Builders of mobile machines need to open flaps, lift covers and tilt small implements from the driver's seat. Few of these machines have hydraulics to spare, but all have a 12 V supply. They need an electric linear actuator that hangs between two parallel pins, pushes and pulls, and stays put when the supply is off, even on a shaking machine.

It works outdoors in rain, mud and wash-down. The machine's controller gives low-level extend and retract signals and wants a signal back at each end, where the actuator must stop by itself. Fitters run it before the front end is pinned, so that end must not spin. A torn cable must be replaceable without opening the body.

This is a middle-priced product. The maker has turning, milling, gear cutting, sheet-metal work, moulding, welding and an assembly line. It buys castings, forgings, pressed-powder parts, extrusions, springs, seals, motors and assembled electronics from regular suppliers.

| Target | Limit |
|---|---|
| Volume | 20,000 a year |
| Load, pushed, pulled and held unpowered | 1800 N |
| Stroke, set by the linkages | 250 ± 3 mm |
| Pin centres, retracted | at most 425 mm |
| Machine's lugs | 8 mm thick, nose radius 14 mm, 12 mm ISO 2341 pins |
| Speed | at least 4.5 mm/s at full load, never over 8 mm/s |
| Body across, cable apart | at most 65 × 115 mm |
| Supply | 12 V, fused at 7.5 A; at most 7 A at full load |
| Duty | 25% |
| Sealing | IP66 moving, IP67 at rest |
| Surroundings | −30 to 70 °C |
| Mass | at most 1.7 kg |

**Design reasoning**

I rate the drive at 2000 N, a tenth above the need. The load comes both ways, so every joint in the thrust path must work in push and in pull. A jam is worse: until the electronics cut out, I estimate the motor could drive the rod to about 5 kN. I check the screw's buckling and the rear clevis against that; the other main parts are still to be worked out.

**Fitting 250 mm of stroke between the pins**

The length limit decides the layout. A 75 W motor of the common 775 frame is 66 mm long. With the motor beside the screw, the pins stand 383.2 mm apart when retracted. With it in line behind the screw they would stand about 449 mm apart, over the 425 allowed. So the motor lies parallel, 50 mm above the screw, and the body becomes 57 wide and 104 high.

**A screw that is thick enough and does not creep**

Fully out, about 260 mm of screw stands in compression between bearings and nut. A Tr12x3 thread has an 8.5 mm core, which, with its ends taken as hinged, buckles at π² × 210,000 × 256 / 260² = 7.8 kN. Tr10x3, with a 6.5 mm core, would buckle at 2.7 kN, well under a jam.

A ball screw would draw less current, but it costs more and runs back freely: 2000 N on a 3 mm lead gives about 0.9 N m to be held. The trapezoidal thread, with a lead angle of 5.2°, locks itself down to a friction of 0.088. Grease and shaking may take friction lower. At 0.05 the load drives back with 0.41 N m. A 2 mm lead would still creep there, since it locks only down to 0.056, and it is less efficient. So I keep 3 mm and add a brake.

The brake sits on the second gear shaft, where the last stage divides the torque by 3.85. A spring compressed 3.2 mm at 47.1 N/mm presses the cluster gear with 150 N on a sintered bronze disc, keyed to the rear housing. I estimate 0.76 N m at the screw, twice the 0.37 with which 1800 N drives back. A spring of 89 N would give 0.45, too thin a margin, since a slipping brake drops the load. The price is that the motor always drags it.

The screw needs 2000 N × 5.25 mm × 0.218 = 2.3 N m at a friction of 0.12. With the brake and some 14% lost in the gears, the motor gives 0.10 N m of its rated 0.12.

**Speed and gears**

The motor turns at 4500 rpm unloaded and about 3400 loaded. A ratio of 34.1 gives 6.6 and 5.0 mm/s. While the battery charges at 14 V, the unloaded speed could rise in proportion to 7.7 mm/s. With a first stage of 20:54 it would reach 8.2, just over the limit of 8. Two equal stages would need a 76-tooth wheel on the screw, 61.8 mm over its tips at module 0.8. A 65 mm body with 2.8 mm walls has room for 59.4. Three spur stages, 19:55, 15:46 and 13:50, keep the last wheel to 41 mm. The 55-tooth wheel clears the housing's wall by 0.4 mm.

The wheels are pressed and sintered, which suits spur teeth with few levels at this volume. The motor pinion and the pinion shaft are hobbed from bar. The pinion is tough 42CrMo4, because its thin rim is stretched by the press fit. The shaft is case-hardened 16MnCr5.

**Thrust from pin to pin**

Push runs from fork to rod, nut, screw collar and two angular contact bearings, then into a shoulder in the middle plate and on to the rear housing and its clevis. Pull returns through the screw's rear lock nut, the output gear's hub, the bearings and a circlip. It then loads the four M4 corner screws. The lower two lie nearer the axis and take about 780 N each, or 89 MPa. No thrust passes through the gear teeth or the cover tube.

The middle plate carries motor, bearings, gear pin and tube, so all those seats can be cut in one set-up. A clamshell parted along the screw would split every bearing seat and lead a seam across the tube's O-ring. Plate and housings are die-cast A380 with walls near 3 mm, draft, and stock only where seats are machined. The tools pay at 20,000 a year.

The rear clevis is 23 mm across. Beside its pin hole 58 mm² remains, so a pull makes 34 MPa and a jam 86. Both slots are 8.2 wide and reach at least 16 mm behind the pin, clear of the 14 mm lug nose.

The rod is 22 mm stainless 304 tube with a 19 mm bore. At its M20x1 threads 66 mm² is left, 30 MPa under load. The stainless 303 fork tightens on a copper ring. Half a turn of thread is 0.5 mm, which the ring gives by yielding from 2 to 1.5, so the pin holes can always be lined up.

**Keeping the front end from spinning**

Leaving the pins to stop the rod would fail the unpinned run. Instead, the cover tube is a 6063 extrusion with two inner splines that guide the nut. They carry about 83 N each. They also give the two M3 screws that hold the tube 5 mm of thread, where the bare wall has under 2. The nut is CuSn12 bronze. Its 21.5 mm of thread works at about 5.6 MPa.

**Water and air**

Each stroke moves 95 cm³ of rod in or out, so a closed body would pump water past its seals. A membrane vent lets the air through. Rubber seals lie in grooves on both faces of the plate, 22% squeezed. O-rings seal the tube and its cap, and a polyurethane wiper cleans the rod.

The cable's TPU plug is moulded over the jacket and seals radially in the housing. A PA6-GF30 cover holds it with one screw, so the cable changes from outside.

**Stopping at the ends**

A magnet on the nut trips one of two Hall switches on a strip in the tube. The control board is then to stop the motor and allow only the way back. If that fails, the nut meets a steel stop 2 mm further on. Both boards are still to be specified as varnished. Motor, bearings, bushes, pins, O-rings, wiper and fasteners are catalogue parts.

**Assembly**

Everything builds onto the plate:

1. Bush, gear pin, bearings and circlip go in, then the motor with its pinion.
2. The greased screw, carrying nut, tip guide and rod, goes through the bearings and is locked behind the output gear.
3. Tube, cap and fork follow from the front.
4. Pinion shaft, board, spring and cluster gear go in from behind.
5. The seals are laid, the housings closed and the cable plugged in.

**Check against the brief**

- Load of 1800 N: not fully shown. The motor needs 0.10 of its 0.12 N m, but the clevis's 34 MPa is a mean; the peak at its pin hole and fatigue must be worked out before release. Unpowered holding is to be tested, shaken too, as the brake's 0.76 N m against 0.37 is an estimate; the motor's brushes should help.
- Obeying the extend and retract signals, and stopping by itself at the ends with a signal back: missed as yet. The switches and wires are there, but the firmware isn't.
- Stroke: switch spread estimated at 248 to 251.6 mm; to be tested.
- Pin centres: met, 383.2 mm against 425.
- Lugs and pins: met at nominal size, with 0.2 mm of play in slots and holes. Plate can run thicker, so the buyer must be asked for the lugs' tolerance.
- Speed: 5.0 mm/s loaded by calculation, against 4.5; to be tested. The top of 8 isn't secured: unloaded it is 6.6 at 12 V and 7.7 at 14 V, and a motor over 4% faster would exceed it. The supplier must cap the motor's speed, or the board limit it.
- Body: met, 57 × 104 mm against 65 × 115.
- Current: estimated at 6.4 A against 7; to be tested. Whether the 7.5 A fuse bears starting and a jam must be worked out.
- Duty, sealing and temperature: to be tested.
- Unpinned running and cable change: met, as the splines hold the nut and one outside screw frees the plug.
- Volume: the processes suit 20,000 a year. Price: not costed.
- Mass: missed, at 2.05 kg against 1.7. The motor is 333 g and the rod about 215 g. An aluminium rod would save about 140 g, not enough, and give the wiper a softer surface. I know no cheap way to shed 350 g, so the buyer must be asked whether 2.05 kg will do.

Other weak spots remain. The controller's firmware, which is to stop the motor at the ends and in a jam, must be written before release. Until then a comparator only chops the current, which the transistors bear briefly, not for good. The firmware must cut off a stalled motor within the time they stand, proven with the rod blocked. A broken ground lead to the sensor strip is not recognised. The board must be changed to detect it; until then only the steel stops catch that case. Fully out, nut and rod bush span only 41 mm, and the fork can move about 1 mm sideways; the pins must be parallel and carry no side load. There is no hand override.

design.py (build123d, millimetres) builds the pieces and their assembly, and ends with product, the parts list, where each made piece names the folder of its shop programs. Part 1 of 2:

FILE: design.py
"""Electric linear actuator: 12 V, 2000 N, 250 mm stroke.

In most pieces Z runs along the screw toward the front fork, Y is up and X across.
Sizes that end in _Z are stations from the rear face; places are (X, Y) from the screw's axis.
"""
from collections import namedtuple
from math import acos, atan2, cos, degrees, dist, pi, radians, sin, sqrt, tan

from build123d import *


STROKE, OVERTRAVEL, LOAD, AMPS = 250, 2, 2000, 6.4
PIN_CENTRES = STROKE + 133.2
PIN_HOLE, FORK_SLOT = 12.2, 8.2  # for ISO 2341 clevis pins of 12

# Housing
WIDTH, HEIGHT, AXIS_HEIGHT = 57, 104, 26
TOP, MIDDLE = HEIGHT - AXIS_HEIGHT, HEIGHT / 2 - AXIS_HEIGHT
CROWN_R, TOP_R, BOTTOM_R, EDGE_R = 600, 13, 11, 1.5
FLANGE_Z, PLATE_Z, FRONT_Z, END_Z = 55.5, 63.5, 72, 151
DRAFT = 0.7
WALL, FLOOR, CORE_DRAFT, BOSS_DRAFT, STOCK = 2.8, 3.5, 1.2, 3, 0.4
CORNER_X, CORNER_HIGH, CORNER_LOW = 20.5, 71, -20
CORNERS = [(x, y) for y in (CORNER_HIGH, CORNER_LOW) for x in (-CORNER_X, CORNER_X)]
CHANNEL = dict(reach=4.3, edge=3, least=2)
GEAR_ROOM = dict(reach=3.6, edge=3, least=2)  # clear of the output gear
TRACK = dict(reach=2.1, edge=5.5, least=1)  # the seals pass inside the screws
CLEVIS_D, CLEVIS_L, REAR_PIN_Z, BLEND_D, BLEND_H = 23, 31, -18, 29, 1.5
M3_CORE, M4_CORE, M3_CLEAR, M4_CLEAR, M3_SINK = 2.5, 3.3, 3.2, 4.3, 6.72
M3_TAP, M3_DRILL, M4_TAP, M4_DRILL = 8.5, 10.5, 10.5, 13  # depths
DOWELS, DOWEL_D, DOWEL_L, DOWEL_SUNK, DOWEL_SLIP = [(-21.7, -12.4), (21.7, -12.4)], 3, 16, 8, 0.05  # they enter before the gear shafts do
COLLAR_D, COLLAR_L, COLLAR_BORE = 45, 4, 35.4  # round the cover tube
GLAND_D, GLAND_W, GLAND_Z = 39.2, 4, 149  # for an O-ring 34 x 3
VENT_AT, VENT_D, VENT_PITCH = (0, 34), 6, 0.75

# Cable plug
PLUG_W, PLUG_H, PLUG_Y, POCKET_Z, PLUG_PLAY = 25, 16, 69.5, 25.5, 0.2
PLUG_WALL, PLUG_BACK, PLUG_COLLAR, BARREL_D = 1.5, 2, 3, 12
NOSE_W, NOSE_H, PORT_Z = 18, 9.6, 30  # the plug's nose in the housing's port
PLUG_CORD, PLUG_GAP, PLUG_SEAT_L = 2, 1.5, 3.2  # the seal is squeezed radially, so the screw carries none of it
CONTACTS_W, CONTACTS_H, CONTACT_PITCH, CONTACTS_Z = 9.9, 6.9, 3, 23.4  # Micro-Fit 2x3
APRON_Y, PLUG_SCREW_AT, TAB_R = 59, (0, 58), 4
CABLE_D, RELIEF_L, RELIEF_NECK = 7.6, 14.5, 11
CABLE_WAY = [[-1, -31, 93], [-10, -46, 78], [-18, -46, 64], [-27, -39, 48], [-35, -25, 34], [-41, -8, 22], [-45, 12, 15], [-45, 70, 11]]

# Middle plate inside
PARTING_Z = (PLATE_Z + FRONT_Z) / 2
WEB_Z, MOTOR_Z, TOWER_Z, TOWER_D = 66, 69, 38.5, 39
NECK_Z, NECK_D = 20.2, 31  # the tower's neck holds the bearings and reaches into the output gear
PAD_X, PAD_W, TUBE_SCREW_Z = 20.5, 10, 55  # a screw from each side holds the cover tube
RIM_W, LAND, GROOVE_W, GROOVE_DEPTH, SEAL_W, SEAL_H = 4.5, 1.3, 1.6, 1.8, 1.1, 2.3
BEARING_Z, BEARING_BORE, BEARING_D, BEARING_W, SHOULDER_D = 22.5, 10, 26, 8, 21  # two ISO 15 bearings 7000 AC, back to back; each bears 6 kN of thrust at rest
CLIP_Z, CLIP_D, CLIP_T, CLIP_GROOVE = BEARING_Z + 2 * BEARING_W, 27.2, 1.2, 1.3  # DIN 472 circlip 26
MOTOR_AT, MOTOR_D, MOTOR_L, SPIGOT_D, SPIGOT_BORE = (0, 50), 42, 66, 17.5, 17.55  # 775 frame
MOTOR_SCREWS = [(x, MOTOR_AT[1]) for x in (-14.5, 14.5)]
TERMINAL_X, TERMINAL_W, TERMINAL_L = 16, 4.8, 7
WINDOW_AT = (19, 32)
POSTS, BOARD_Z, BOARD_T = [(-19, 58), (19, 58), (19.5, 18)], 40, 1.6
BOARD_OUTLINE = [(-23.5, 42.5), (-3, 42.5), (-3, 31.5), (15.5, 31.5), (15.5, 14), (23.5, 14), (23.5, 62.5), (12, 62.5), (12, 74), (-12, 74), (-12, 62.5), (-23.5, 62.5)]
BOARD_R = 1

# Gear train, 34.1 : 1; pinions are shifted out and wheels in
Stage = namedtuple("Stage", "module pinion wheel width")
FIRST, SECOND, THIRD = Stage(0.5, 19, 55, 6), Stage(0.7, 15, 46, 7), Stage(0.8, 13, 50, 10)
PRESSURE_ANGLE, SHIFT, BACKLASH, OVERHANG = 20, 0.4, 0.15, 1
RATIO = FIRST.wheel / FIRST.pinion * SECOND.wheel / SECOND.pinion * THIRD.wheel / THIRD.pinion
SHAFT_D, SEAT_D, SHANK_D, JOURNAL_L, PRESS, END_FLOAT = 5, 6, 8, 5.5, 0.02, 0.3
BUSH_D, BUSH_L, BUSH_FLANGE, BUSH_BOSS = 8, 5, 1, 12
BUSH_PRESS, BUSH_PLAY = 0.03, 0.04  # the pressing mandrel sizes the bore
FIRST_Z, SECOND_Z = 54, 8.5
BOSS_Z, PLATE_BOSS_Z = SECOND_Z - END_FLOAT - BUSH_FLANGE, FIRST_Z + FIRST.width + END_FLOAT + BUSH_FLANGE
DRILLED_Z, REAMED_Z = 2.2, 2.7  # the floors of the shafts' seats in the rear housing
GEAR_PIN_Z, GEAR_PIN_L, GEAR_PIN_SLIP = 3.2, 45, 0.03
THIRD_Z = SECOND_Z + SECOND.width + OVERHANG
CLUSTER_L = SECOND.width + THIRD.width + 2 * OVERHANG
CLUSTER_ANGLE = 73
DISH_D, DISH_T, HUB_D = 33, 2.5, 15  # the output gear is dished, and clears the tower's neck when the rod pulls

# Holding brake: a spring presses the cluster gear onto a keyed disc with 150 N, which is 0.76 N m at the screw
BRAKE_D, BRAKE_Z, KEY_L, KEY_W, KEY_PLAY = 24, 5, 14, 10, 0.3
SPRING_D, SPRING_WIRE, SPRING_COILS, SPRING_FREE, THRUST_T = 9, 1.6, 3.5, 13.2, 1
SPRING_Z = SECOND_Z + CLUSTER_L + THRUST_T
SPRING_L = TOWER_Z - SPRING_Z

# Screw and nut, ISO 2904 Tr12x3: rolled and tapped, and drawn plain like the other threads
SCREW_D, LEAD, BLANK_D, RUN_OUT = 12, 3, 10.05, 4
END_D, END_PITCH, END_L, FLATS, WASHER_T = 8, 1.25, 12, 8.2, 1.6  # M8 at both ends
STOP_D, STOP_Z = 16, CLIP_Z + 3.5  # a headed collar takes the thrust and stops the nut
NUT_Z, NUT_L, NUT_D, NUT_FLANGE, NUT_FLAT = STOP_Z + OVERTRAVEL, 27, 30.8, 10, 11
NUT_RECESS_D, NUT_RECESS_L = 12.5, 5.5  # clear of the thread's run-out
MAGNET_D, MAGNET_T, TRIP = 4, 2, 4.2  # a Hall switch trips so far ahead of the magnet's middle
TIP_Z, GUIDE_D, GUIDE_L = NUT_Z + NUT_L + STROKE + OVERTRAVEL, 18.6, 4

# Cover tube, rod and fork
TUBE_D, TUBE_END_Z, CAP_T = 35, 331, 5
TUBE_Z, TUBE_BORE, SOCKET_D, SOCKET_PLAY = STOP_Z - 0.3, 31, 34.6, 0.05  # extruded and drawn to size
TURNED_L = GLAND_Z + GLAND_W - TUBE_Z  # one turned face for the plate's socket and the O-ring
SPLINES, SPLINE_W, SPLINE_R, SPLINE_EDGE, KEYWAY_PLAY = (0, 180), 6, 12.2, 1.8, 0.2
STRIP_W, STRIP_T, STRIP_Y, LEAD_SLOT_W, LEAD_SLOT_L, SENSOR_PLUG_Z = 7, 1, 12.5, 6, 47, 82
CAP_THREAD, CAP_SPIGOT, CAP_NECK, CAP_NECK_W, MOUTH_D, MOUTH_L = 32, 10, 30, 2.2, 32.4, 14  # M32x1
CAP_BORE, CAP_NOSE_D, CAP_NOSE_L, SPANNER_HOLE = 22.6, 31, 5.5, 2.5
LINER_D, LINER_L, LINER_PLAY, LINER_END = 25, 10, 0.06, 4.5  # ISO 3547 bush
WIPER_D, WIPER_W, WIPER_LIP_D, WIPER_START = 28, 4, 24.5, LINER_END + 1  # ISO 6195-C wiper groove
ROD_D, FORK_D, FORK_TIP, FORK_SLOT_L = 22, 24.5, 11.5, 27.5
ROD_BORE, ROD_THREAD, ROD_THREAD_L, FINE_PITCH, ROD_END_Z, FORK_STUB = 19, 20, 19, 1, 345, 13  # precision tube, bore H11; M20x1
CRUSH_T = 1.5  # the fork is tightened on a sealing ring, which yields until the pin holes line up
FORK_THREAD_L, RECESS_D, RECESS_L = FORK_STUB + 1.5, 16, 8.5  # room for the lock nut on the screw's tip
FRONT_PIN_Z, FORK_Z = REAR_PIN_Z + PIN_CENTRES, ROD_END_Z + CRUSH_T
TUBE_L, ROD_L, FORK_L = TUBE_END_Z - TUBE_Z, ROD_END_Z - NUT_Z - NUT_FLANGE, FRONT_PIN_Z + FORK_TIP - FORK_Z
STRIP_Z = TUBE_Z  # the strip is glued flush with the tube's rear end
STRIP_L = STROKE + 20

UP = (Align.CENTER, Align.CENTER, Align.MIN)
CUT = Mode.SUBTRACT


def polar(r, angle, about=(0, 0)):
    return about[0] + r * cos(radians(angle)), about[1] + r * sin(radians(angle))


def heading(a, b):
    return degrees(atan2(b[1] - a[1], b[0] - a[0]))


def centres(stage):
    return stage.module * (stage.pinion + stage.wheel) / 2


CLUSTER_AT = polar(centres(THIRD), CLUSTER_ANGLE)
SPAN = dist(CLUSTER_AT, MOTOR_AT)
SWING = degrees(acos((SPAN**2 + centres(SECOND) ** 2 - centres(FIRST) ** 2) / (2 * SPAN * centres(SECOND))))
LAYSHAFT_AT = polar(centres(SECOND), heading(CLUSTER_AT, MOTOR_AT) + SWING, CLUSTER_AT)


# Features and sketches that several pieces share

def drafted(sketch, z0, z1, angle, end_r=0):
    """A prism from z0 to z1 that narrows by its draft, with its far edge rounded."""
    with BuildPart() as prisms:
        for face in sketch.faces():
            with BuildPart() as prism:
                extrude(face, abs(z1 - z0), dir=(0, 0, 1))
                draft(prism.faces().filter_by(Plane.XY, reverse=True), Plane.XY, angle)
                if end_r:
                    fillet(prism.edges().group_by(Axis.Z)[-1], end_r)
    return Pos(0, 0, z0) * (prisms.part if z1 > z0 else prisms.part.mirror(Plane.XY))


def pegs(d, z0, z1, places=((0, 0),), draft=0, mode=Mode.ADD):
    """Round bosses or holes, d across at z0, that narrow toward z1 by their draft."""
    length = abs(z1 - z0)
    with Locations(*[Location((x, y, z0), (0 if z1 > z0 else 180, 0, 0)) for x, y in places]):
        if draft:
            Cone(d / 2, d / 2 - length * tan(radians(draft)), length, align=UP, mode=mode)
        else:
            Cylinder(d / 2, length, align=UP, mode=mode)


def turned(profile):
    """A closed profile of (diameter, z), revolved about Z."""
    with BuildSketch(Plane.XZ) as half:
        Polygon(*[(d / 2, z) for d, z in profile], align=None)
    revolve(half.sketch, Axis.Z)


def crowned(inset=0):
    """The housing's section with its bowed sides, corners left sharp."""
    low, high, belly, r = inset - AXIS_HEIGHT, TOP - inset, WIDTH / 2 - inset, CROWN_R - inset
    corner = belly - r + sqrt(r**2 - (HEIGHT / 2 - inset) ** 2)
    with BuildSketch() as section:
        with BuildLine():
            ThreePointArc((corner, low), (belly, MIDDLE), (corner, high))
            Line((corner, high), (-corner, high))
            ThreePointArc((-corner, high), (-belly, MIDDLE), (-corner, low))
            Line((-corner, low), (corner, low))
        make_face()
    return section.sketch


def outline():
    with BuildSketch() as section:
        add(crowned())
        fillet(section.vertices().group_by(Axis.Y)[-1], TOP_R)
        fillet(section.vertices().group_by(Axis.Y)[0], BOTTOM_R)
    return section.sketch


def notched(inset, reach, edge, least):
    """The section less a channel round each corner screw."""
    with BuildSketch() as section:
        add(crowned(inset))
        with Locations(*[(x + (10 if x > 0 else -10), y + (10 if y > 0 else -10)) for x, y in CORNERS]):
            side = 20 + 2 * (reach + inset)
            RectangleRounded(side, side, reach + inset, mode=CUT)
        beyond = [v for v in section.vertices() if abs(v.X) > CORNER_X + 1 or not CORNER_LOW - 1 < v.Y < CORNER_HIGH + 1]
        fillet(beyond, max(edge - inset, least))
    return section.sketch


def plug_section(inset, radius):
    with BuildSketch() as section:
        with Locations((0, PLUG_Y)):
            RectangleRounded(PLUG_W - 2 * inset, PLUG_H - 2 * inset, radius)
    return section.sketch


def nose_section(grow):
    with BuildSketch() as section:
        with Locations((0, PLUG_Y)):
            SlotOverall(NOSE_W + 2 * grow, NOSE_H + 2 * grow)
    return section.sketch


def brake_key(play=0):
    with BuildSketch() as section:
        SlotOverall(KEY_L + play, KEY_W + play)
    return section.sketch


def splines(play=0):
    """The tube's splines or, with play, the nut's keyways."""
    with BuildSketch() as section:
        with PolarLocations(SPLINE_R - play, len(SPLINES)):
            RectangleRounded(SPLINE_W + 2, SPLINE_W + 2 * play, SPLINE_EDGE + play, align=(Align.MIN, Align.CENTER))
    return section.sketch


def flanks(x, z):
    """Two planes that look outward, to the left and to the right."""
    return [Plane((side * x, 0, z), z_dir=(side, 0, 0)) for side in (-1, 1)]


def plug_room(play):
    """What the plug cover takes out of the housing's top rear edge."""
    grow = play + POCKET_Z * tan(radians(1))
    with BuildSketch() as body:
        with Locations((0, PLUG_Y - PLUG_H / 2 - grow)):
            RectangleRounded(PLUG_W + 2 * grow, 2 * PLUG_H, 1.5, align=(Align.CENTER, Align.MIN))
    with BuildPart() as room:
        add(drafted(body.sketch, 0, POCKET_Z, 1))
        with BuildSketch():
            with Locations((0, APRON_Y - play)):
                Rectangle(PLUG_W + 2 * grow, 2 * PLUG_H, align=(Align.CENTER, Align.MIN))
            with Locations(PLUG_SCREW_AT):
                Circle(TAB_R + play)
        extrude(amount=PLUG_BACK)
    return room.part


def toothed(module, teeth, shift):
    """A spur gear's outline, with one tooth on +X; each flank is an arc through three points of its involute."""
    alpha, pitch = radians(PRESSURE_ANGLE), module * teeth / 2
    base, tip, root = pitch * cos(alpha), pitch + module * (1 + shift), pitch - module * (1.25 - shift)
    thickness = module * (pi / 2 + 2 * shift * tan(alpha)) - BACKLASH / 2
    start = max(base, root + 0.1 * module)

    def flank(r, side, turn):
        roll = acos(base / max(r, start))
        return polar(r, turn + side * degrees(thickness / (2 * pitch) + tan(alpha) - alpha - tan(roll) + roll))

    with BuildSketch() as gear:
        with BuildLine():
            for turn in (360 * k / teeth for k in range(teeth)):
                for side in (-1, 1):
                    ThreePointArc(*[flank(r, side, turn) for r in (start, (start + tip) / 2, tip)])
                ThreePointArc(flank(tip, -1, turn), polar(tip, turn), flank(tip, 1, turn))
                ThreePointArc(flank(start, 1, turn), polar(root, turn + 180 / teeth), flank(start, -1, turn + 360 / teeth))
        make_face()
    return gear.sketch


def pinion_teeth(stage, z, length):
    extrude(Pos(0, 0, z) * toothed(stage.module, stage.pinion, SHIFT), length, dir=(0, 0, 1))


def wheel_teeth(stage):
    extrude(toothed(stage.module, stage.wheel, -SHIFT), stage.width, dir=(0, 0, 1))


# Housings

def rear_casting():
    rim = PLATE_Z + STOCK
    with BuildSketch() as pocket_wall:
        with Locations((0, TOP)):
            RectangleRounded(PLUG_W + 2 * WALL + 2, 2 * (PLUG_H + WALL + 1.5), 3)
        with Locations(PLUG_SCREW_AT):
            Circle(3.8)
    with BuildSketch() as ribs:  # they spread the clevis load
        Rectangle(WIDTH, WALL)
        with Locations((0, -AXIS_HEIGHT)):
            Rectangle(WALL, 20, align=(Align.CENTER, Align.MIN))
        Circle(9, mode=CUT)
    with BuildSketch() as dowel_pads:
        with Locations(*[(x + (4 if x > 0 else -4), y - 4) for x, y in DOWELS]):
            RectangleRounded(8 + 2 * DOWEL_D, 8 + 2 * DOWEL_D, DOWEL_D)
    with BuildPart() as room:
        add(drafted(notched(WALL, **GEAR_ROOM), rim, FLOOR, CORE_DRAFT, 0.6))
        add(drafted(dowel_pads.sketch, rim, 0, -1), mode=CUT)
        add(drafted(pocket_wall.sketch, 0, PORT_Z, CORE_DRAFT), mode=CUT)
        add(drafted(ribs.sketch, FLOOR - 1, FLOOR + 4.5, BOSS_DRAFT), mode=CUT)
        pegs(BUSH_BOSS, BOSS_Z, 0, [LAYSHAFT_AT], -BOSS_DRAFT, CUT)
        pegs(BRAKE_D, BRAKE_Z, 0, [CLUSTER_AT], -BOSS_DRAFT, CUT)
        fillet([root.edge() for floor in room.faces().group_by(Axis.Z)[0] for root in floor.inner_wires()], 1)
        add(Pos(CLUSTER_AT) * drafted(brake_key(), BRAKE_Z, SECOND_Z - 0.7, BOSS_DRAFT), mode=CUT)
    with BuildSketch() as slot:
        Rectangle(FORK_SLOT - STOCK, 2 * CLEVIS_D)
    with BuildPart() as casting:
        add(drafted(notched(0, **CHANNEL), rim, 0, DRAFT, EDGE_R))
        split(bisect_by=Plane.XY.offset(FLANGE_Z + 1), keep=Keep.BOTTOM)
        add(drafted(outline(), rim, FLANGE_Z, DRAFT, 0.6))
        pegs(BLEND_D, 0, -BLEND_H, draft=10)
        fillet(casting.edges().group_by(Axis.Z)[0], 1.2)
        pegs(CLEVIS_D, -BLEND_H, -CLEVIS_L, draft=DRAFT)
        fillet(casting.edges().group_by(Axis.Z)[0], 0.6)
        add(drafted(slot.sketch, -CLEVIS_L, -BLEND_H - STOCK, 1.5), mode=CUT)
        add(room.part, mode=CUT)
        add(plug_room(PLUG_PLAY), mode=CUT)
        add(drafted(nose_section(-0.2), POCKET_Z, PORT_Z, BOSS_DRAFT), mode=CUT)
        add(drafted(nose_section(PLUG_GAP - STOCK), POCKET_Z, POCKET_Z + PLUG_SEAT_L - STOCK, BOSS_DRAFT), mode=CUT)
        pegs(BUSH_D - 2 * STOCK, BOSS_Z, DRILLED_Z + STOCK, [LAYSHAFT_AT], BOSS_DRAFT, CUT)
    return casting.part


def make_rear_housing():
    with BuildPart() as housing:
        add(rear_casting())
        split(bisect_by=Plane.XY.offset(PLATE_Z), keep=Keep.BOTTOM)
        pegs(M4_CLEAR, FLANGE_Z, PLATE_Z, CORNERS, mode=CUT)
        pegs(DOWEL_D - PRESS, PLATE_Z, PLATE_Z - DOWEL_SUNK - 1, DOWELS, mode=CUT)
        pegs(DOWEL_D - 0.2, PLATE_Z, PLATE_Z - DOWEL_SUNK - 2, DOWELS, mode=CUT)
        for d, place in ((BUSH_D, LAYSHAFT_AT), (SHAFT_D + GEAR_PIN_SLIP, CLUSTER_AT)):
            pegs(d, SECOND_Z, REAMED_Z, [place], mode=CUT)
            pegs(round(d) - 0.2, SECOND_Z, DRILLED_Z, [place], mode=CUT)
        extrude(Pos(0, 0, POCKET_Z) * nose_section(PLUG_PLAY / 2), PORT_Z - POCKET_Z, mode=CUT)
        extrude(Pos(0, 0, POCKET_Z) * nose_section(PLUG_GAP), PLUG_SEAT_L, mode=CUT)
        add(drafted(nose_section(PLUG_GAP + 0.3), POCKET_Z, POCKET_Z + 1, 30), mode=CUT)  # lead-in for the seal
        pegs(3, PLUG_BACK, PLUG_BACK + M3_TAP, [PLUG_SCREW_AT], mode=CUT)
        pegs(M3_CORE, PLUG_BACK, PLUG_BACK + M3_DRILL, [PLUG_SCREW_AT], mode=CUT)
        with Locations((0, 0, -CLEVIS_L)):
            Box(FORK_SLOT, BLEND_D, CLEVIS_L - BLEND_H, align=UP, mode=CUT)
        with Locations((0, 0, REAR_PIN_Z)):
            Cylinder(PIN_HOLE / 2, BLEND_D, rotation=(0, 90, 0), mode=CUT)
    return housing.part


def plate_casting():
    with BuildSketch() as groove:
        add(notched(LAND, **TRACK))
        add(notched(LAND + GROOVE_W, **TRACK), mode=CUT)
    with BuildSketch() as tower:  # it holds the cover tube and the cluster gear's pin
        grow = (WEB_Z - TOWER_Z) * tan(radians(1))
        Circle(TOWER_D / 2 + grow)
        with Locations(CLUSTER_AT):
            Circle(BUSH_BOSS / 2 + grow)
        fillet(tower.vertices().sort_by_distance((*polar(TOWER_D / 2, CLUSTER_ANGLE), 0))[:2], 2)
        RectangleRounded(2 * (PAD_X + (WEB_Z - TUBE_SCREW_Z) * tan(radians(1))), PAD_W + 2, 2)
        fillet([v for v in tower.vertices() if abs(v.X) > TOWER_D / 2 - 1 and PAD_W / 2 < abs(v.Y) < PAD_W], 1)
    with BuildPart() as casting:
        for face, web, way, radius in ((PLATE_Z, WEB_Z, -1, 0), (FRONT_Z, MOTOR_Z, 1, 0.6)):
            add(drafted(outline(), PARTING_Z, face, 1))
            add(drafted(notched(RIM_W, **TRACK), face, web, BOSS_DRAFT, radius), mode=CUT)
            pegs(2 * DOWEL_D, face, web, DOWELS, -BOSS_DRAFT)
            extrude(Pos(0, 0, face) * groove.sketch, GROOVE_DEPTH, dir=(0, 0, -way), mode=CUT)
        add(drafted(tower.sketch, WEB_Z, TOWER_Z, 1, 0.8))
        pegs(6, BOARD_Z + BOARD_T, WEB_Z, POSTS, -1)
        pegs(BUSH_BOSS, PLATE_BOSS_Z, WEB_Z, [LAYSHAFT_AT], -BOSS_DRAFT)
        gear_side = casting.faces().filter_by(Plane.XY).filter_by_position(Axis.Z, WEB_Z - 0.1, WEB_Z + 0.1)[0]
        fillet([edge for root in gear_side.inner_wires() for edge in root.edges()], 0.6)
        pegs(NECK_D, NECK_Z, TOWER_Z, draft=-1.5)
        fillet(casting.edges(Select.LAST).filter_by(GeomType.CIRCLE), 1)
        pegs(SOCKET_D - 1.5 * STOCK, MOTOR_Z, TUBE_Z + STOCK, draft=1.5, mode=CUT)
        pegs(BEARING_D - 1.5 * STOCK, TUBE_Z + STOCK, BEARING_Z + STOCK, draft=1.5, mode=CUT)
        pegs(SHOULDER_D, NECK_Z, BEARING_Z + STOCK, draft=-BOSS_DRAFT, mode=CUT)
        pegs(BUSH_D, GEAR_PIN_Z + GEAR_PIN_L, MOTOR_Z, [CLUSTER_AT], -2, CUT)
        pegs(SHAFT_D - 2 * STOCK, GEAR_PIN_Z + GEAR_PIN_L, TOWER_Z, [CLUSTER_AT], 2, CUT)
        pegs(BUSH_D - 2 * STOCK, MOTOR_Z, FIRST_Z, [LAYSHAFT_AT], BOSS_DRAFT, CUT)
        pegs(SPIGOT_D - STOCK, MOTOR_Z, WEB_Z, [MOTOR_AT], BOSS_DRAFT, CUT)
        with BuildSketch(Plane.XY.offset(WEB_Z)):
            with Locations(WINDOW_AT):
                SlotOverall(16, 8, rotation=90)
        extrude(amount=MOTOR_Z - WEB_Z, mode=CUT)
    return casting.part


def make_middle_plate():
    with BuildPart() as plate:
        add(plate_casting())
        pegs(SOCKET_D, MOTOR_Z, TUBE_Z, mode=CUT)
        with Locations(*flanks(PAD_X + 0.2, TUBE_SCREW_Z)):
            CounterSinkHole(M3_CLEAR / 2, M3_SINK / 2 + 0.2, 5, 90)
        pegs(BEARING_D, TUBE_Z, BEARING_Z, mode=CUT)
        pegs(CLIP_D, CLIP_Z, CLIP_Z + CLIP_GROOVE, mode=CUT)
        pegs(BUSH_D, PLATE_BOSS_Z, MOTOR_Z, [LAYSHAFT_AT], mode=CUT)
        pegs(SHAFT_D - PRESS, TOWER_Z, MOTOR_Z, [CLUSTER_AT], mode=CUT)
        pegs(SPIGOT_BORE, WEB_Z, MOTOR_Z, [MOTOR_AT], mode=CUT)
        pegs(M4_CLEAR, PLATE_Z, FRONT_Z, CORNERS + MOTOR_SCREWS, mode=CUT)
        pegs(DOWEL_D + DOWEL_SLIP, PLATE_Z, FRONT_Z, DOWELS, mode=CUT)
        pegs(3, BOARD_Z, BOARD_Z + BOARD_T + M3_TAP, POSTS, mode=CUT)
        pegs(M3_CORE, BOARD_Z, BOARD_Z + BOARD_T + M3_DRILL, POSTS, mode=CUT)
    return plate.part


def front_casting():
    rim = FRONT_Z - STOCK
    with BuildPart() as casting:
        add(drafted(outline(), rim, END_Z, DRAFT, EDGE_R))
        add(drafted(notched(WALL, **TRACK), rim, END_Z - FLOOR, CORE_DRAFT, 0.8), mode=CUT)
        pegs(COLLAR_D, END_Z, END_Z + COLLAR_L, draft=BOSS_DRAFT)
        fillet(casting.edges(Select.LAST).filter_by(GeomType.CIRCLE), 1)
        pegs(COLLAR_BORE - STOCK, END_Z + COLLAR_L, END_Z - FLOOR, draft=BOSS_DRAFT, mode=CUT)
        pegs(M4_CORE - 0.2, rim, rim + 8, CORNERS, 2, CUT)
    return casting.part


def make_front_housing():
    with BuildPart() as housing:
        add(front_casting())
        split(bisect_by=Plane.XY.offset(FRONT_Z), keep=Keep.TOP)
        pegs(4, FRONT_Z, FRONT_Z + M4_TAP, CORNERS, mode=CUT)
        pegs(M4_CORE, FRONT_Z, FRONT_Z + M4_DRILL, CORNERS, mode=CUT)
        pegs(COLLAR_BORE, END_Z + COLLAR_L, END_Z - FLOOR, mode=CUT)
        pegs(GLAND_D, GLAND_Z, GLAND_Z + GLAND_W, mode=CUT)
        pegs(VENT_D, END_Z, END_Z - FLOOR, [VENT_AT], mode=CUT)
    return housing.part


def make_housing_seal():
    with BuildPart() as seal:
        with BuildSketch():
            add(notched(LAND + (GROOVE_W - SEAL_W) / 2, **TRACK))
            add(notched(LAND + (GROOVE_W + SEAL_W) / 2, **TRACK), mode=CUT)
        extrude(amount=SEAL_H)
        fillet(seal.edges().filter_by(Plane.XY), 0.5)
    return seal.part


# Cable plug

def make_plug_cover():
    """A hood that is snapped over the cable's plug and holds it in."""
    mouth = POCKET_Z - PLUG_PLAY
    roof = Plane((0, TOP - (PLATE_Z + STOCK) * tan(radians(DRAFT)), 0), (-1, 0, 0), (0, cos(radians(DRAFT)), -sin(radians(DRAFT))))
    with BuildPart() as cover:
        add(plug_room(0))
        add(drafted(outline(), PLATE_Z + STOCK, 0, DRAFT, 2.5), mode=Mode.INTERSECT)
        split(bisect_by=Plane.XY.offset(mouth), keep=Keep.BOTTOM)
        add(drafted(plug_section(PLUG_WALL, 1.5), mouth, PLUG_BACK, DRAFT), mode=CUT)
        pegs(RELIEF_NECK, 0, PLUG_BACK, [(0, PLUG_Y)], mode=CUT)
        pegs(M3_CLEAR, 0, PLUG_BACK, [PLUG_SCREW_AT], mode=CUT)
        with BuildSketch(roof):  # thumb grip: a chevron and three bars
            Polygon((0, 4.8), (6, 8.1), (6, 9.5), (0, 6.2), (-6, 9.5), (-6, 8.1), align=None)
            with Locations((0, 13.7)), GridLocations(0, 2.5, 1, 3):
                Rectangle(12, 1.2)
        extrude(amount=0.3, both=True)
    return cover.part


def make_plug_seal():
    with BuildPart() as seal:
        with BuildSketch():
            add(nose_section(PLUG_CORD))
            add(nose_section(0), mode=CUT)
        extrude(amount=PLUG_CORD)
        fillet(seal.edges().filter_by(Plane.XY), 0.9)
    return seal.part


def make_strain_relief():
    """The cable's plug: it is moulded onto the jacket and round the receptacle, and so anchors and seals both."""
    axis = [(0, PLUG_Y)]
    with BuildPart() as relief:
        pegs(BARREL_D, 0, -RELIEF_L, axis, 3)
        fillet(relief.edges().group_by(Axis.Z)[0], 0.8)
        with Locations(*[(0, PLUG_Y, -3 - 4 * row) for row in range(3)]):
            with GridLocations(8, 8, 2, 2):
                Box(6, 6, 2, mode=CUT)
        pegs(CABLE_D + 1.4, 0, -RELIEF_L, axis)  # a skin under the slots
        pegs(RELIEF_NECK, 0, PLUG_BACK, axis)
        pegs(BARREL_D, PLUG_BACK, POCKET_Z, axis)
        extrude(Pos(0, 0, PLUG_BACK) * plug_section(PLUG_WALL + 0.35, 1.5), PLUG_COLLAR)  # it passes the cable's pull to the cover
        extrude(Pos(0, 0, POCKET_Z) * plug_section(PLUG_WALL + 0.15, 1.5), -PLUG_COLLAR - 0.5)
        extrude(Pos(0, 0, POCKET_Z) * nose_section(0), PORT_Z - POCKET_Z)
        pegs(CABLE_D, -RELIEF_L, CONTACTS_Z, axis, mode=CUT)
        with Locations((0, PLUG_Y, CONTACTS_Z)):
            Box(CONTACTS_W, CONTACTS_H, PORT_Z, align=UP, mode=CUT)
    return relief.part


# Gears

def make_motor_pinion():
    with BuildPart() as gear:
        pinion_teeth(FIRST, 0, FIRST.width + 2 * OVERHANG)
        Hole((SHAFT_D - PRESS) / 2)
    return gear.part


def make_first_gear():
    with BuildPart() as gear:
        wheel_teeth(FIRST)
        Hole(SEAT_D / 2)
    return gear.part


def make_pinion_shaft():
    seat, end = FIRST_Z - SECOND_Z, FIRST_Z - SECOND_Z + FIRST.width + JOURNAL_L
    step = seat + FIRST.width - 0.2
    with BuildPart() as shaft:
        turned([(0, -JOURNAL_L), (SHAFT_D - 0.8, -JOURNAL_L), (SHAFT_D, 0.4 - JOURNAL_L), (SHAFT_D, 0), (SHANK_D, 0), (SHANK_D, seat),
                (SEAT_D + PRESS, seat), (SEAT_D + PRESS, step - 0.5), (SHAFT_D, step), (SHAFT_D, end - 0.4), (SHAFT_D - 0.8, end), (0, end)])
        pinion_teeth(SECOND, 0, SECOND.width + OVERHANG)
    return shaft.part


def make_cluster_gear():
    with BuildPart() as gear:
        wheel_teeth(SECOND)
        pinion_teeth(THIRD, SECOND.width, CLUSTER_L - SECOND.width)
        Hole((SHAFT_D + BUSH_PLAY) / 2)
    return gear.part


def make_brake_disc():
    with BuildPart() as disc:
        with BuildSketch():
            Circle(BRAKE_D / 2)
            add(brake_key(KEY_PLAY), mode=CUT)
        extrude(amount=SECOND_Z - BRAKE_Z)
    return disc.part


def make_brake_spring():
    return make_ring(SPRING_D - 2 * SPRING_WIRE, SPRING_D, SPRING_L)


def make_output_gear():
    with BuildPart() as gear:
        wheel_teeth(THIRD)
        pegs(DISH_D, DISH_T, THIRD.width, mode=CUT)
        pegs(HUB_D, DISH_T, BEARING_Z - THIRD_Z)
        with BuildSketch():
            Circle(BEARING_BORE / 2 + 0.06)
            Rectangle(FLATS + 0.12, 2 * BEARING_BORE, mode=Mode.INTERSECT)
        extrude(amount=BEARING_Z - THIRD_Z, mode=CUT)
    return gear.part


# Screw, nut, rod and tube

RELIEF_W, ROD_RELIEF_D = 2, 18.5  # the drive nut's thread relief
FORK_RUN_OUT = 1  # the fork's thread runs out under the sealing ring, and so centres it
TAIL_Z, POINT_Z = THIRD_Z - END_L, TIP_Z + GUIDE_L + END_L
TAKE_UP = 0.7  # so far the lock nut can push the output gear on, as paired bearings come narrow
FLATS_Z = (THIRD_Z + TAKE_UP, BEARING_Z + TAKE_UP)
RUN_OUTS_Z = (FLATS_Z[0] - END_PITCH, TIP_Z + GUIDE_L)  # the M8 threads run out under the washers, and so centre them
TAIL_PROFILE = [(END_D - 1.6, TAIL_Z), (END_D, TAIL_Z + 0.8), (END_D, FLATS_Z[0]), (BEARING_BORE - 0.6, FLATS_Z[0]), (BEARING_BORE, FLATS_Z[0] + 0.3),
                (BEARING_BORE, CLIP_Z), (STOP_D, CLIP_Z)]
TIP_PROFILE = [(END_D - 1.6, POINT_Z), (END_D, POINT_Z - 0.8), (END_D, TIP_Z), (SCREW_D, TIP_Z)]


def make_lead_screw():
    with BuildPart() as screw:
        turned([(0, TAIL_Z), *TAIL_PROFILE, (STOP_D, STOP_Z), (BLANK_D, STOP_Z), (BLANK_D, STOP_Z + RUN_OUT), (SCREW_D, STOP_Z + RUN_OUT), *TIP_PROFILE[::-1], (0, POINT_Z)])
        with Locations(*[(side * (FLATS / 2 + 1), 0, FLATS_Z[0]) for side in (-1, 1)]):
            Box(2, BEARING_BORE, FLATS_Z[1] - FLATS_Z[0], align=UP, mode=CUT)
    return screw.part


def make_drive_nut():
    with BuildPart() as nut:
        turned([(SCREW_D, 0), (NUT_D - 1, 0), (NUT_D, 0.5), (NUT_D, NUT_FLANGE - 0.5), (NUT_D - 1, NUT_FLANGE), (ROD_RELIEF_D, NUT_FLANGE),
                (ROD_RELIEF_D, NUT_FLANGE + RELIEF_W), (ROD_THREAD, NUT_FLANGE + RELIEF_W), (ROD_THREAD, NUT_L - 0.7), (ROD_THREAD - 1.4, NUT_L), (SCREW_D, NUT_L)])
        pegs(NUT_RECESS_D, 0, NUT_RECESS_L, mode=CUT)
        with BuildSketch():
            add(splines(KEYWAY_PLAY))
            with Locations((0, NUT_FLAT)):
                Rectangle(NUT_D, NUT_D, align=(Align.CENTER, Align.MIN))
        extrude(amount=NUT_FLANGE, mode=CUT)
        with Locations(Plane((0, NUT_FLAT, NUT_FLANGE / 2), z_dir=(0, 1, 0))):
            Hole((MAGNET_D + 0.1) / 2, MAGNET_T + 0.1)
    return nut.part


def make_tip_guide():
    """It steadies the screw's tip in the rod and stops the nut; air passes its notches."""
    with BuildPart() as guide:
        pegs(GUIDE_D, 0, GUIDE_L)
        Hole(END_D / 2 + 0.06)
        with PolarLocations(GUIDE_D / 2, 3, 60):
            Hole(1.5)
    return guide.part


def make_rod():
    with BuildPart() as rod:
        pegs(ROD_D, 0, ROD_L)
        chamfer(rod.edges().filter_by(GeomType.CIRCLE), 0.3)
        Hole(ROD_BORE / 2)
        pegs(ROD_THREAD, 0, ROD_THREAD_L, mode=CUT)
        pegs(ROD_THREAD, ROD_L, ROD_L - FORK_THREAD_L, mode=CUT)
    return rod.part


def make_front_fork():
    with BuildPart() as fork:
        turned([(0, -FORK_STUB), (ROD_THREAD - 1.4, -FORK_STUB), (ROD_THREAD, 0.7 - FORK_STUB), (ROD_THREAD, 0),
                (FORK_D, 0), (FORK_D, FORK_L - 0.5), (FORK_D - 1, FORK_L), (0, FORK_L)])
        pegs(RECESS_D, -FORK_STUB, RECESS_L - FORK_STUB, mode=CUT)
        with Locations((0, 0, FORK_L - FORK_SLOT_L)):
            Box(FORK_SLOT, 2 * FORK_D, FORK_SLOT_L, align=UP, mode=CUT)
        with Locations((0, 0, FORK_L - FORK_TIP)):
            Cylinder(PIN_HOLE / 2, 2 * FORK_D, rotation=(0, 90, 0), mode=CUT)
    return fork.part


def tube_bore():
    """The extruded bore: two splines for the nut and a channel for the sensor strip."""
    with BuildSketch() as bore:
        Circle(TUBE_BORE / 2)
        add(splines(), mode=CUT)
        with Locations(*[(side * (STRIP_W / 2 + 0.4), STRIP_Y - 1.1) for side in (-1, 1)]):
            RectangleRounded(2.4, 6, 0.4, align=(Align.CENTER, Align.MIN), mode=CUT)
        with Locations((0, STRIP_Y)):
            Rectangle(STRIP_W + 0.5, STRIP_T + 0.4, align=(Align.CENTER, Align.MIN))
    return bore.sketch


SPIGOT_PROFILE = [(SOCKET_D - 1, 0), (SOCKET_D - SOCKET_PLAY, 1), (SOCKET_D - SOCKET_PLAY, TURNED_L), (TUBE_D, TURNED_L + 1)]


def make_cover_tube():
    with BuildPart() as tube:
        turned([(0, 0), *SPIGOT_PROFILE, (TUBE_D, TUBE_L - 0.3), (TUBE_D - 0.6, TUBE_L), (0, TUBE_L)])
        extrude(tube_bore(), TUBE_L, mode=CUT)
        with Locations(*flanks(TUBE_D / 2, TUBE_SCREW_Z - TUBE_Z)):  # M3 through the splines
            Hole(3 / 2, M3_TAP)
        pegs(CAP_THREAD - 0.9, TUBE_L, TUBE_L - MOUTH_L, mode=CUT)
        pegs(CAP_THREAD, TUBE_L, TUBE_L - MOUTH_L + RELIEF_W, mode=CUT)
        pegs(MOUTH_D, TUBE_L, TUBE_L - CAP_NECK_W, mode=CUT)
        pegs(MOUTH_D + 0.6, TUBE_L, TUBE_L - 1, draft=30, mode=CUT)  # lead-in for the O-ring
        with BuildSketch(Plane.XZ.offset(-STRIP_Y - STRIP_T)):  # the sensor plug stands in this slot
            SlotOverall(2 * LEAD_SLOT_L, LEAD_SLOT_W, rotation=90)
        extrude(amount=-TUBE_D, mode=CUT)
    return tube.part


CAP_END = CAP_T + CAP_NOSE_L
CAP_PROFILE = [(CAP_NOSE_D - 1.2, CAP_END), (CAP_NOSE_D, CAP_END - 1), (CAP_NOSE_D, CAP_T), (TUBE_D - 1.2, CAP_T), (TUBE_D, CAP_T - 0.6)]


def make_tube_cap():
    """It carries the rod's front bush and, in its nose, the wiper."""
    with BuildPart() as cap:
        turned([(CAP_BORE, -CAP_SPIGOT), (CAP_THREAD - 1.2, -CAP_SPIGOT), (CAP_THREAD, 0.6 - CAP_SPIGOT), (CAP_THREAD, -CAP_NECK_W), (CAP_NECK, -CAP_NECK_W), (CAP_NECK, 0),
                (TUBE_D, 0), *CAP_PROFILE[::-1], (CAP_BORE, CAP_END)])
        pegs(LINER_D, -CAP_SPIGOT, LINER_END, mode=CUT)
        pegs(LINER_D + 0.6, -CAP_SPIGOT, 2 - CAP_SPIGOT, draft=15, mode=CUT)
        pegs(WIPER_LIP_D, WIPER_START, CAP_END, mode=CUT)
        pegs(WIPER_D, WIPER_START, WIPER_START + WIPER_W, mode=CUT)
        with Locations(Plane((0, -TUBE_D / 2, CAP_T / 2), z_dir=(0, -1, 0))):  # for a DIN 1810 B pin spanner
            Hole(SPANNER_HOLE / 2, SPANNER_HOLE)
    return cap.part


# Boards

def make_control_board():
    with BuildPart() as board:
        with BuildSketch() as shape:
            Polygon(*BOARD_OUTLINE, align=None)
            fillet(shape.vertices(), BOARD_R)
            with Locations(*POSTS):
                Circle(M3_CLEAR / 2, mode=CUT)
        extrude(amount=BOARD_T)
    return board.part


def make_sensor_strip():
    with BuildPart() as strip:
        Box(STRIP_L, STRIP_W, STRIP_T, align=(Align.MIN, Align.CENTER, Align.MIN))
    return strip.part


# Bought parts

def make_ring(bore, outside, length):
    with BuildPart() as ring:
        pegs(outside, 0, length)
        Hole(bore / 2)
    return ring.part


def make_screw(d, length, head_d, head_h):
    """A machine screw with a six-lobe socket."""
    with BuildPart() as screw:
        pegs(head_d, 0, head_h)
        fillet(screw.edges().group_by(Axis.Z)[-1], 0.3 * d)
        pegs(d, 0, -length)
        chamfer(screw.edges().group_by(Axis.Z)[0], 0.1 * d)
        with BuildSketch(Plane.XY.offset(head_h)):
            Circle(0.48 * d)
            with PolarLocations(0.52 * d, 6):
                Circle(0.18 * d, mode=CUT)
        extrude(amount=-0.4 * d, mode=CUT)
    return screw.part


def make_sunk_screw():
    with BuildPart() as screw:
        turned([(0, 0), (M3_SINK, 0), (3, (3 - M3_SINK) / 2), (3, -7.7), (2.4, -8), (0, -8)])
        with BuildSketch():
            RegularPolygon(1, 6, major_radius=False)
        extrude(amount=-1.3, mode=CUT)
    return screw.part


def make_bush():
    with BuildPart() as bush:
        pegs(11, 0, -BUSH_FLANGE)
        pegs(BUSH_D + BUSH_PRESS, 0, BUSH_L - BUSH_FLANGE)
        Hole((SHAFT_D + BUSH_PLAY) / 2)
    return bush.part


def make_receptacle():
    with BuildPart() as receptacle:
        Box(CONTACTS_W, CONTACTS_H, 8, align=UP)
        with BuildSketch(Plane.XY.offset(8)):
            with GridLocations(CONTACT_PITCH, CONTACT_PITCH, 3, 2):
                Rectangle(2.4, 2.4)
                Rectangle(0.64, 0.64, mode=CUT)
        extrude(amount=6)
    return receptacle.part


def make_lock_nut():
    with BuildPart() as nut:
        with BuildSketch():
            RegularPolygon(6.5, 6, major_radius=False)
        extrude(amount=6.8)
        pegs(12.2, 6.8, 9.2, draft=20)
        Hole(END_D / 2)
    return nut.part


def make_circlip():
    with BuildPart() as clip:
        with BuildSketch():
            Circle(CLIP_D / 2)
            Circle(CLIP_D / 2 - 2.8, mode=CUT)
            with Locations((0, CLIP_D / 2)):
                Rectangle(6, 10, mode=CUT)
            with Locations((-4.5, 10), (4.5, 10)):
                Circle(2)
                Circle(1, mode=CUT)
        extrude(amount=CLIP_T)
    return clip.part


def make_o_ring(bore, cord):
    with BuildPart() as ring:
        Torus((bore + cord) / 2, cord / 2)
    return ring.part


def make_wiper():
    with BuildPart() as wiper:
        turned([(ROD_D + 1, 0), (WIPER_D + 0.6, 0), (WIPER_D + 0.6, WIPER_W), (WIPER_LIP_D, WIPER_W), (WIPER_LIP_D, WIPER_W + 1),
                (ROD_D + 1, WIPER_W + 2), (ROD_D - 0.8, WIPER_W + 2), (ROD_D - 0.8, WIPER_W - 1), (ROD_D + 1, 1)])
    return wiper.part


def make_vent():
    with BuildPart() as vent:
        with BuildSketch():
            RegularPolygon(5, 6, major_radius=False)
        extrude(amount=2.5)
        pegs(9.5, 2.5, 4.5)
        pegs(VENT_D, 0, -6)
    return vent.part


def make_motor():
    with BuildPart() as motor:
        pegs(MOTOR_D, 0, MOTOR_L)
        fillet(motor.edges().filter_by(GeomType.CIRCLE), 1.5)
        pegs(SPIGOT_D, -4.5, MOTOR_L + 4.5)
        pegs(SHAFT_D + 0.05, -4.5, MOTOR_L, mode=CUT)
        pegs(4, 0, 7, [(x, 0) for x, _ in MOTOR_SCREWS], mode=CUT)
        with Locations((-TERMINAL_X, 0, MOTOR_L), (TERMINAL_X, 0, MOTOR_L)):
            Box(0.5, TERMINAL_W, TERMINAL_L, align=UP)
    return motor.part


def make_pin(z0, z1, d=SHAFT_D):
    with BuildPart() as pin:
        pegs(d, z0, z1)
        chamfer(pin.edges().filter_by(GeomType.CIRCLE), 0.4)
    return pin.part


# Places in the product: the rod points along +y

FRAME = Plane((0, 0, AXIS_HEIGHT), x_dir=(-1, 0, 0), z_dir=(0, 1, 0)).location
AHEAD, BEHIND, ABOVE = [0, 1, 0], [0, -1, 0], [0, 0, 1]


def at(z, place=(0, 0), turn=0, rearward=False):
    return FRAME * Pos(*place, z) * Rot(0, 0, turn) * Rot(180 * rearward, 0, 0)


def point(z, place=(0, 0)):
    return list(at(z, place).position)


def meshed(stage, wheel_at, wheel_turn, pinion_at):
    """The turn that sets a pinion's teeth between its wheel's."""
    line = heading(wheel_at, pinion_at)
    return line + 180 + 180 / stage.pinion + (line - wheel_turn) * stage.wheel / stage.pinion


def put(way, travel, *copies, **more):
    return {"put": list(copies), "from": way, "travel": travel, **more}


def group(name, first, *steps):
    return {"group": name, "steps": [{"put": first}, *steps]}


def thread(male, d, pitch, z0, z1, place=(0, 0)):
    return {"male": male, "d": d, "pitch": pitch, "from": [*place, z0], "to": [*place, z1]}


def made(folder, material, finish, *threads):
    return {"folder": folder, "material": material, "finish": finish, "threads": list(threads)}

if __name__ == "__main__":
    cluster_turn = meshed(THIRD, (0, 0), 0, CLUSTER_AT)
    layshaft_turn = meshed(SECOND, CLUSTER_AT, cluster_turn, LAYSHAFT_AT)
    motor_turn = meshed(FIRST, LAYSHAFT_AT, layshaft_turn, MOTOR_AT)
    seal, bush, lock_nut, washer = make_housing_seal(), make_bush(), make_lock_nut(), make_ring(8.4, 16, WASHER_T)
    inner_ring, outer_ring = make_ring(BEARING_BORE, 16.4, BEARING_W), make_ring(17, BEARING_D, BEARING_W)
    housing_screw, motor_screw, small_screw = make_screw(4, 25, 7, 3.1), make_screw(4, 8, 7, 3.1), make_screw(3, 8, 5.6, 2.4)
    bearings, screw_ends = [at(BEARING_Z), at(BEARING_Z + BEARING_W)], [at(THIRD_Z, rearward=True), at(TIP_Z + GUIDE_L)]

    assembly = Compound(children=[
        at(0) * make_middle_plate(),  # Middle plate-1
        at(0) * make_rear_housing(),  # Rear housing-1
        at(0) * make_front_housing(),  # Front housing-1
        *[at(z) * seal for z in (PLATE_Z + GROOVE_DEPTH - SEAL_H, FRONT_Z - GROOVE_DEPTH)],  # Housing seal
        *[at(FLANGE_Z, p, rearward=True) * housing_screw for p in CORNERS],  # Housing screw
        *[at(PLATE_Z - DOWEL_SUNK, p) * make_pin(0, DOWEL_L, DOWEL_D) for p in DOWELS],  # Dowel
        at(END_Z, VENT_AT) * make_vent(),  # Vent-1
        at(0) * make_plug_cover(),  # Plug cover-1
        at(POCKET_Z + 0.6) * make_plug_seal(),  # Plug seal-1
        at(0) * make_strain_relief(),  # Strain relief-1
        at(CONTACTS_Z, (0, PLUG_Y)) * make_receptacle(),  # Receptacle-1
        at(0, PLUG_SCREW_AT, rearward=True) * make_ring(3.2, 8, 0.8),  # Plug washer-1
        at(-0.8, PLUG_SCREW_AT, rearward=True) * make_screw(3, 10, 5.6, 2.4),  # Plug screw-1
        at(MOTOR_Z, MOTOR_AT) * make_motor(),  # Motor-1
        at(MOTOR_Z, MOTOR_AT) * make_pin(-17, MOTOR_L - 0.1),  # Motor shaft-1
        *[at(WEB_Z, p, rearward=True) * motor_screw for p in MOTOR_SCREWS],  # Motor screw
        at(FIRST_Z - OVERHANG, MOTOR_AT, motor_turn) * make_motor_pinion(),  # Motor pinion-1
        at(FIRST_Z, LAYSHAFT_AT, layshaft_turn) * make_first_gear(),  # First gear-1
        at(SECOND_Z, LAYSHAFT_AT, layshaft_turn) * make_pinion_shaft(),  # Pinion shaft-1
        at(SECOND_Z, CLUSTER_AT, cluster_turn) * make_cluster_gear(),  # Cluster gear-1
        at(GEAR_PIN_Z, CLUSTER_AT) * make_pin(0, GEAR_PIN_L),  # Gear pin-1
        at(BRAKE_Z, CLUSTER_AT) * make_brake_disc(),  # Brake disc-1
        at(SPRING_Z - THRUST_T, CLUSTER_AT) * make_ring(5.3, 9, THRUST_T),  # Thrust washer-1
        at(SPRING_Z, CLUSTER_AT) * make_brake_spring(),  # Brake spring-1
        *[place * bush for place in (at(PLATE_BOSS_Z, LAYSHAFT_AT), at(BOSS_Z, LAYSHAFT_AT, rearward=True))],  # Bush
        at(THIRD_Z) * make_output_gear(),  # Output gear-1
        *[place * washer for place in screw_ends],  # Nut washer
        *[place * Pos(0, 0, WASHER_T) * lock_nut for place in screw_ends],  # Lock nut
        *[place * inner_ring for place in bearings],  # Bearing inner ring
        *[place * outer_ring for place in bearings],  # Bearing outer ring
        at(CLIP_Z, turn=180) * make_circlip(),  # Circlip-1
        at(0) * make_lead_screw(),  # Lead screw-1
        at(TIP_Z) * make_tip_guide(),  # Tip guide-1
        at(NUT_Z) * make_drive_nut(),  # Drive nut-1
        at(NUT_Z + NUT_FLANGE / 2, (0, NUT_FLAT - 0.1)) * Rot(90, 0, 0) * Cylinder(MAGNET_D / 2, MAGNET_T, align=UP),  # Magnet-1
        at(NUT_Z + NUT_FLANGE) * make_rod(),  # Rod-1
        at(ROD_END_Z) * make_ring(20.2, 23.9, CRUSH_T),  # Fork seal-1
        at(FORK_Z) * make_front_fork(),  # Front fork-1
        at(TUBE_Z) * make_cover_tube(),  # Cover tube-1
        *[FRAME * side.location * make_sunk_screw() for side in flanks(PAD_X, TUBE_SCREW_Z)],  # Tube screw
        at(GLAND_Z + GLAND_W / 2) * make_o_ring(34, 3),  # Tube O-ring-1
        at(TUBE_END_Z) * make_tube_cap(),  # Tube cap-1
        at(TUBE_END_Z - CAP_NECK_W / 2) * make_o_ring(CAP_NECK, 1.5),  # Cap O-ring-1
        at(TUBE_END_Z + LINER_END - LINER_L) * make_ring(ROD_D + LINER_PLAY, LINER_D + 0.04, LINER_L),  # Rod bush-1
        at(TUBE_END_Z + WIPER_START) * make_wiper(),  # Wiper seal-1
        at(STRIP_Z, (0, STRIP_Y)) * Plane.ZX.location * make_sensor_strip(),  # Sensor strip-1
        at(BOARD_Z) * make_control_board(),  # Control board-1
        *[at(BOARD_Z, p, rearward=True) * small_screw for p in POSTS],  # Board screw
    ])

    motor = "DC motor 775, 12 V 75 W, 4500 rpm, with thermal cut-out and suppression capacitors"
    bearing = "angular contact ball bearing 7000 AC, 10x26x8, for pairing"
    degrees_per_mm, terminal_z = 360 / LEAD * RATIO, MOTOR_Z + MOTOR_L + TERMINAL_L - 2
    product = {
        "name": "Electric linear actuator",
        "yearly": 20000,
        "pieces": {
            "Rear housing": made("rear_housing", "aluminium A380", "black paint"),
            "Middle plate": made("middle_plate", "aluminium A380", "black paint"),
            "Front housing": made("front_housing", "aluminium A380", "black paint"),
            "Housing seal": made("housing_seal", "rubber NBR", "black rubber"),
            "Plug cover": made("plug_cover", "PA6-GF30", "black plastic"),
            "Plug seal": made("plug_seal", "rubber NBR", "black rubber"),
            "Strain relief": made("strain_relief", "TPU", "black rubber"),
            "Motor pinion": made("motor_pinion", "alloy steel 42CrMo4", "steel"),
            "First gear": made("first_gear", "sintered steel", "steel"),
            "Pinion shaft": made("pinion_shaft", "case-hardening steel 16MnCr5", "steel"),
            "Cluster gear": made("cluster_gear", "sintered steel", "steel"),
            "Output gear": made("output_gear", "sintered steel", "steel"),
            "Brake disc": made("brake_disc", "sintered bronze", "bronze"),
            "Brake spring": made("brake_spring", "spring steel", "steel"),
            "Lead screw": made("lead_screw", "steel C45", "steel", thread(True, SCREW_D, LEAD, STOP_Z + RUN_OUT, TIP_Z),
                               thread(True, END_D, END_PITCH, TAIL_Z, RUN_OUTS_Z[0]), thread(True, END_D, END_PITCH, RUN_OUTS_Z[1], POINT_Z)),
            "Drive nut": made("drive_nut", "bronze CuSn12", "bronze", thread(True, ROD_THREAD, FINE_PITCH, NUT_FLANGE + RELIEF_W, NUT_L), thread(False, SCREW_D, LEAD, NUT_RECESS_L, NUT_L)),
            "Tip guide": made("tip_guide", "sintered steel", "steel"),
            "Rod": made("rod", "stainless steel 304", "stainless steel", thread(False, ROD_THREAD, FINE_PITCH, 0, ROD_THREAD_L), thread(False, ROD_THREAD, FINE_PITCH, ROD_L, ROD_L - FORK_THREAD_L)),
            "Front fork": made("front_fork", "stainless steel 303", "stainless steel", thread(True, ROD_THREAD, FINE_PITCH, -FORK_RUN_OUT, -FORK_STUB)),
            "Cover tube": made("cover_tube", "aluminium 6063-T6", "black anodised", thread(False, CAP_THREAD, FINE_PITCH, TUBE_L - CAP_NECK_W, TUBE_L - MOUTH_L + RELIEF_W),
                               *[{"male": False, "d": 3, "pitch": 0.5, "from": list(outer.origin), "to": list(inner.origin)} for outer, inner in zip(*(flanks(r, TUBE_SCREW_Z - TUBE_Z) for r in (SOCKET_D / 2, SPLINE_R)))]),
            "Tube cap": made("tube_cap", "aluminium 6061-T6", "black anodised", thread(True, CAP_THREAD, FINE_PITCH, -CAP_NECK_W, -CAP_SPIGOT)),
            "Control board": made("control_board", "FR4", "green plastic"),
            "Sensor strip": made("sensor_strip", "FR4", "green plastic"),
            "Motor": {"bought": motor, "material": "steel", "finish": "zinc steel", "grams": 320, "threads": [thread(False, 4, 0.7, 0, 7, (x, 0)) for x, _ in MOTOR_SCREWS]},
            "Motor shaft": {"bought": motor, "material": "steel", "finish": "steel", "grams": 13},
            "Bearing inner ring": {"bought": bearing, "material": "hardened steel", "finish": "steel", "grams": 7},
            "Bearing outer ring": {"bought": bearing, "material": "hardened steel", "finish": "steel", "grams": 12},
            "Circlip": {"bought": "DIN 472 circlip 26x1.2", "material": "spring steel", "finish": "blackened steel", "flexible": True},
            "Thrust washer": {"bought": "ISO 7092 washer 5.3x9x1, hardened", "material": "hardened steel", "finish": "steel"},
            "Rod bush": {"bought": "ISO 3547 PTFE-lined wrapped bush 22x25x10", "material": "bronze", "finish": "bronze"},
            "Fork seal": {"bought": "DIN 7603 C filled copper sealing ring 20x24x2", "material": "copper", "finish": "copper"},
            "Receptacle": {"bought": "Micro-Fit 2x3 receptacle without latch, with crimp contacts", "material": "PA6", "finish": "black plastic"},
            "Bush": {"bought": "oil-filled sintered bronze flanged bush 5x8x5, flange 11x1", "material": "sintered bronze", "finish": "bronze"},
            "Gear pin": {"bought": "hardened and ground shaft 5 h6, 45 long", "material": "hardened steel", "finish": "steel"},
            "Dowel": {"bought": "DIN 6325 hardened and ground dowel pin 3x16", "material": "hardened steel", "finish": "steel"},
            "Lock nut": {"bought": "ISO7040 M8"},
            "Magnet": {"bought": "MAGNET 4x2"},  # grade N35SH, for 85 C
            "Tube O-ring": {"bought": "ORING 34x3", "material": "rubber NBR"},
            "Cap O-ring": {"bought": "ORING 30x1.5", "material": "rubber NBR"},
            "Wiper seal": {"bought": "rod wiper seal 22x28x4/6", "material": "rubber PU", "finish": "black rubber"},
            "Vent": {"bought": "membrane vent M6x0.75 with O-ring, IP69K", "material": "PA6", "finish": "black plastic", "threads": [thread(True, VENT_D, VENT_PITCH, 0, -6)]},
            "Housing screw": {"bought": "ISO 14580 M4x25 A2 six-lobe screw, locking patch", "material": "stainless steel", "finish": "stainless steel", "threads": [thread(True, 4, 0.7, 0, -25)]},
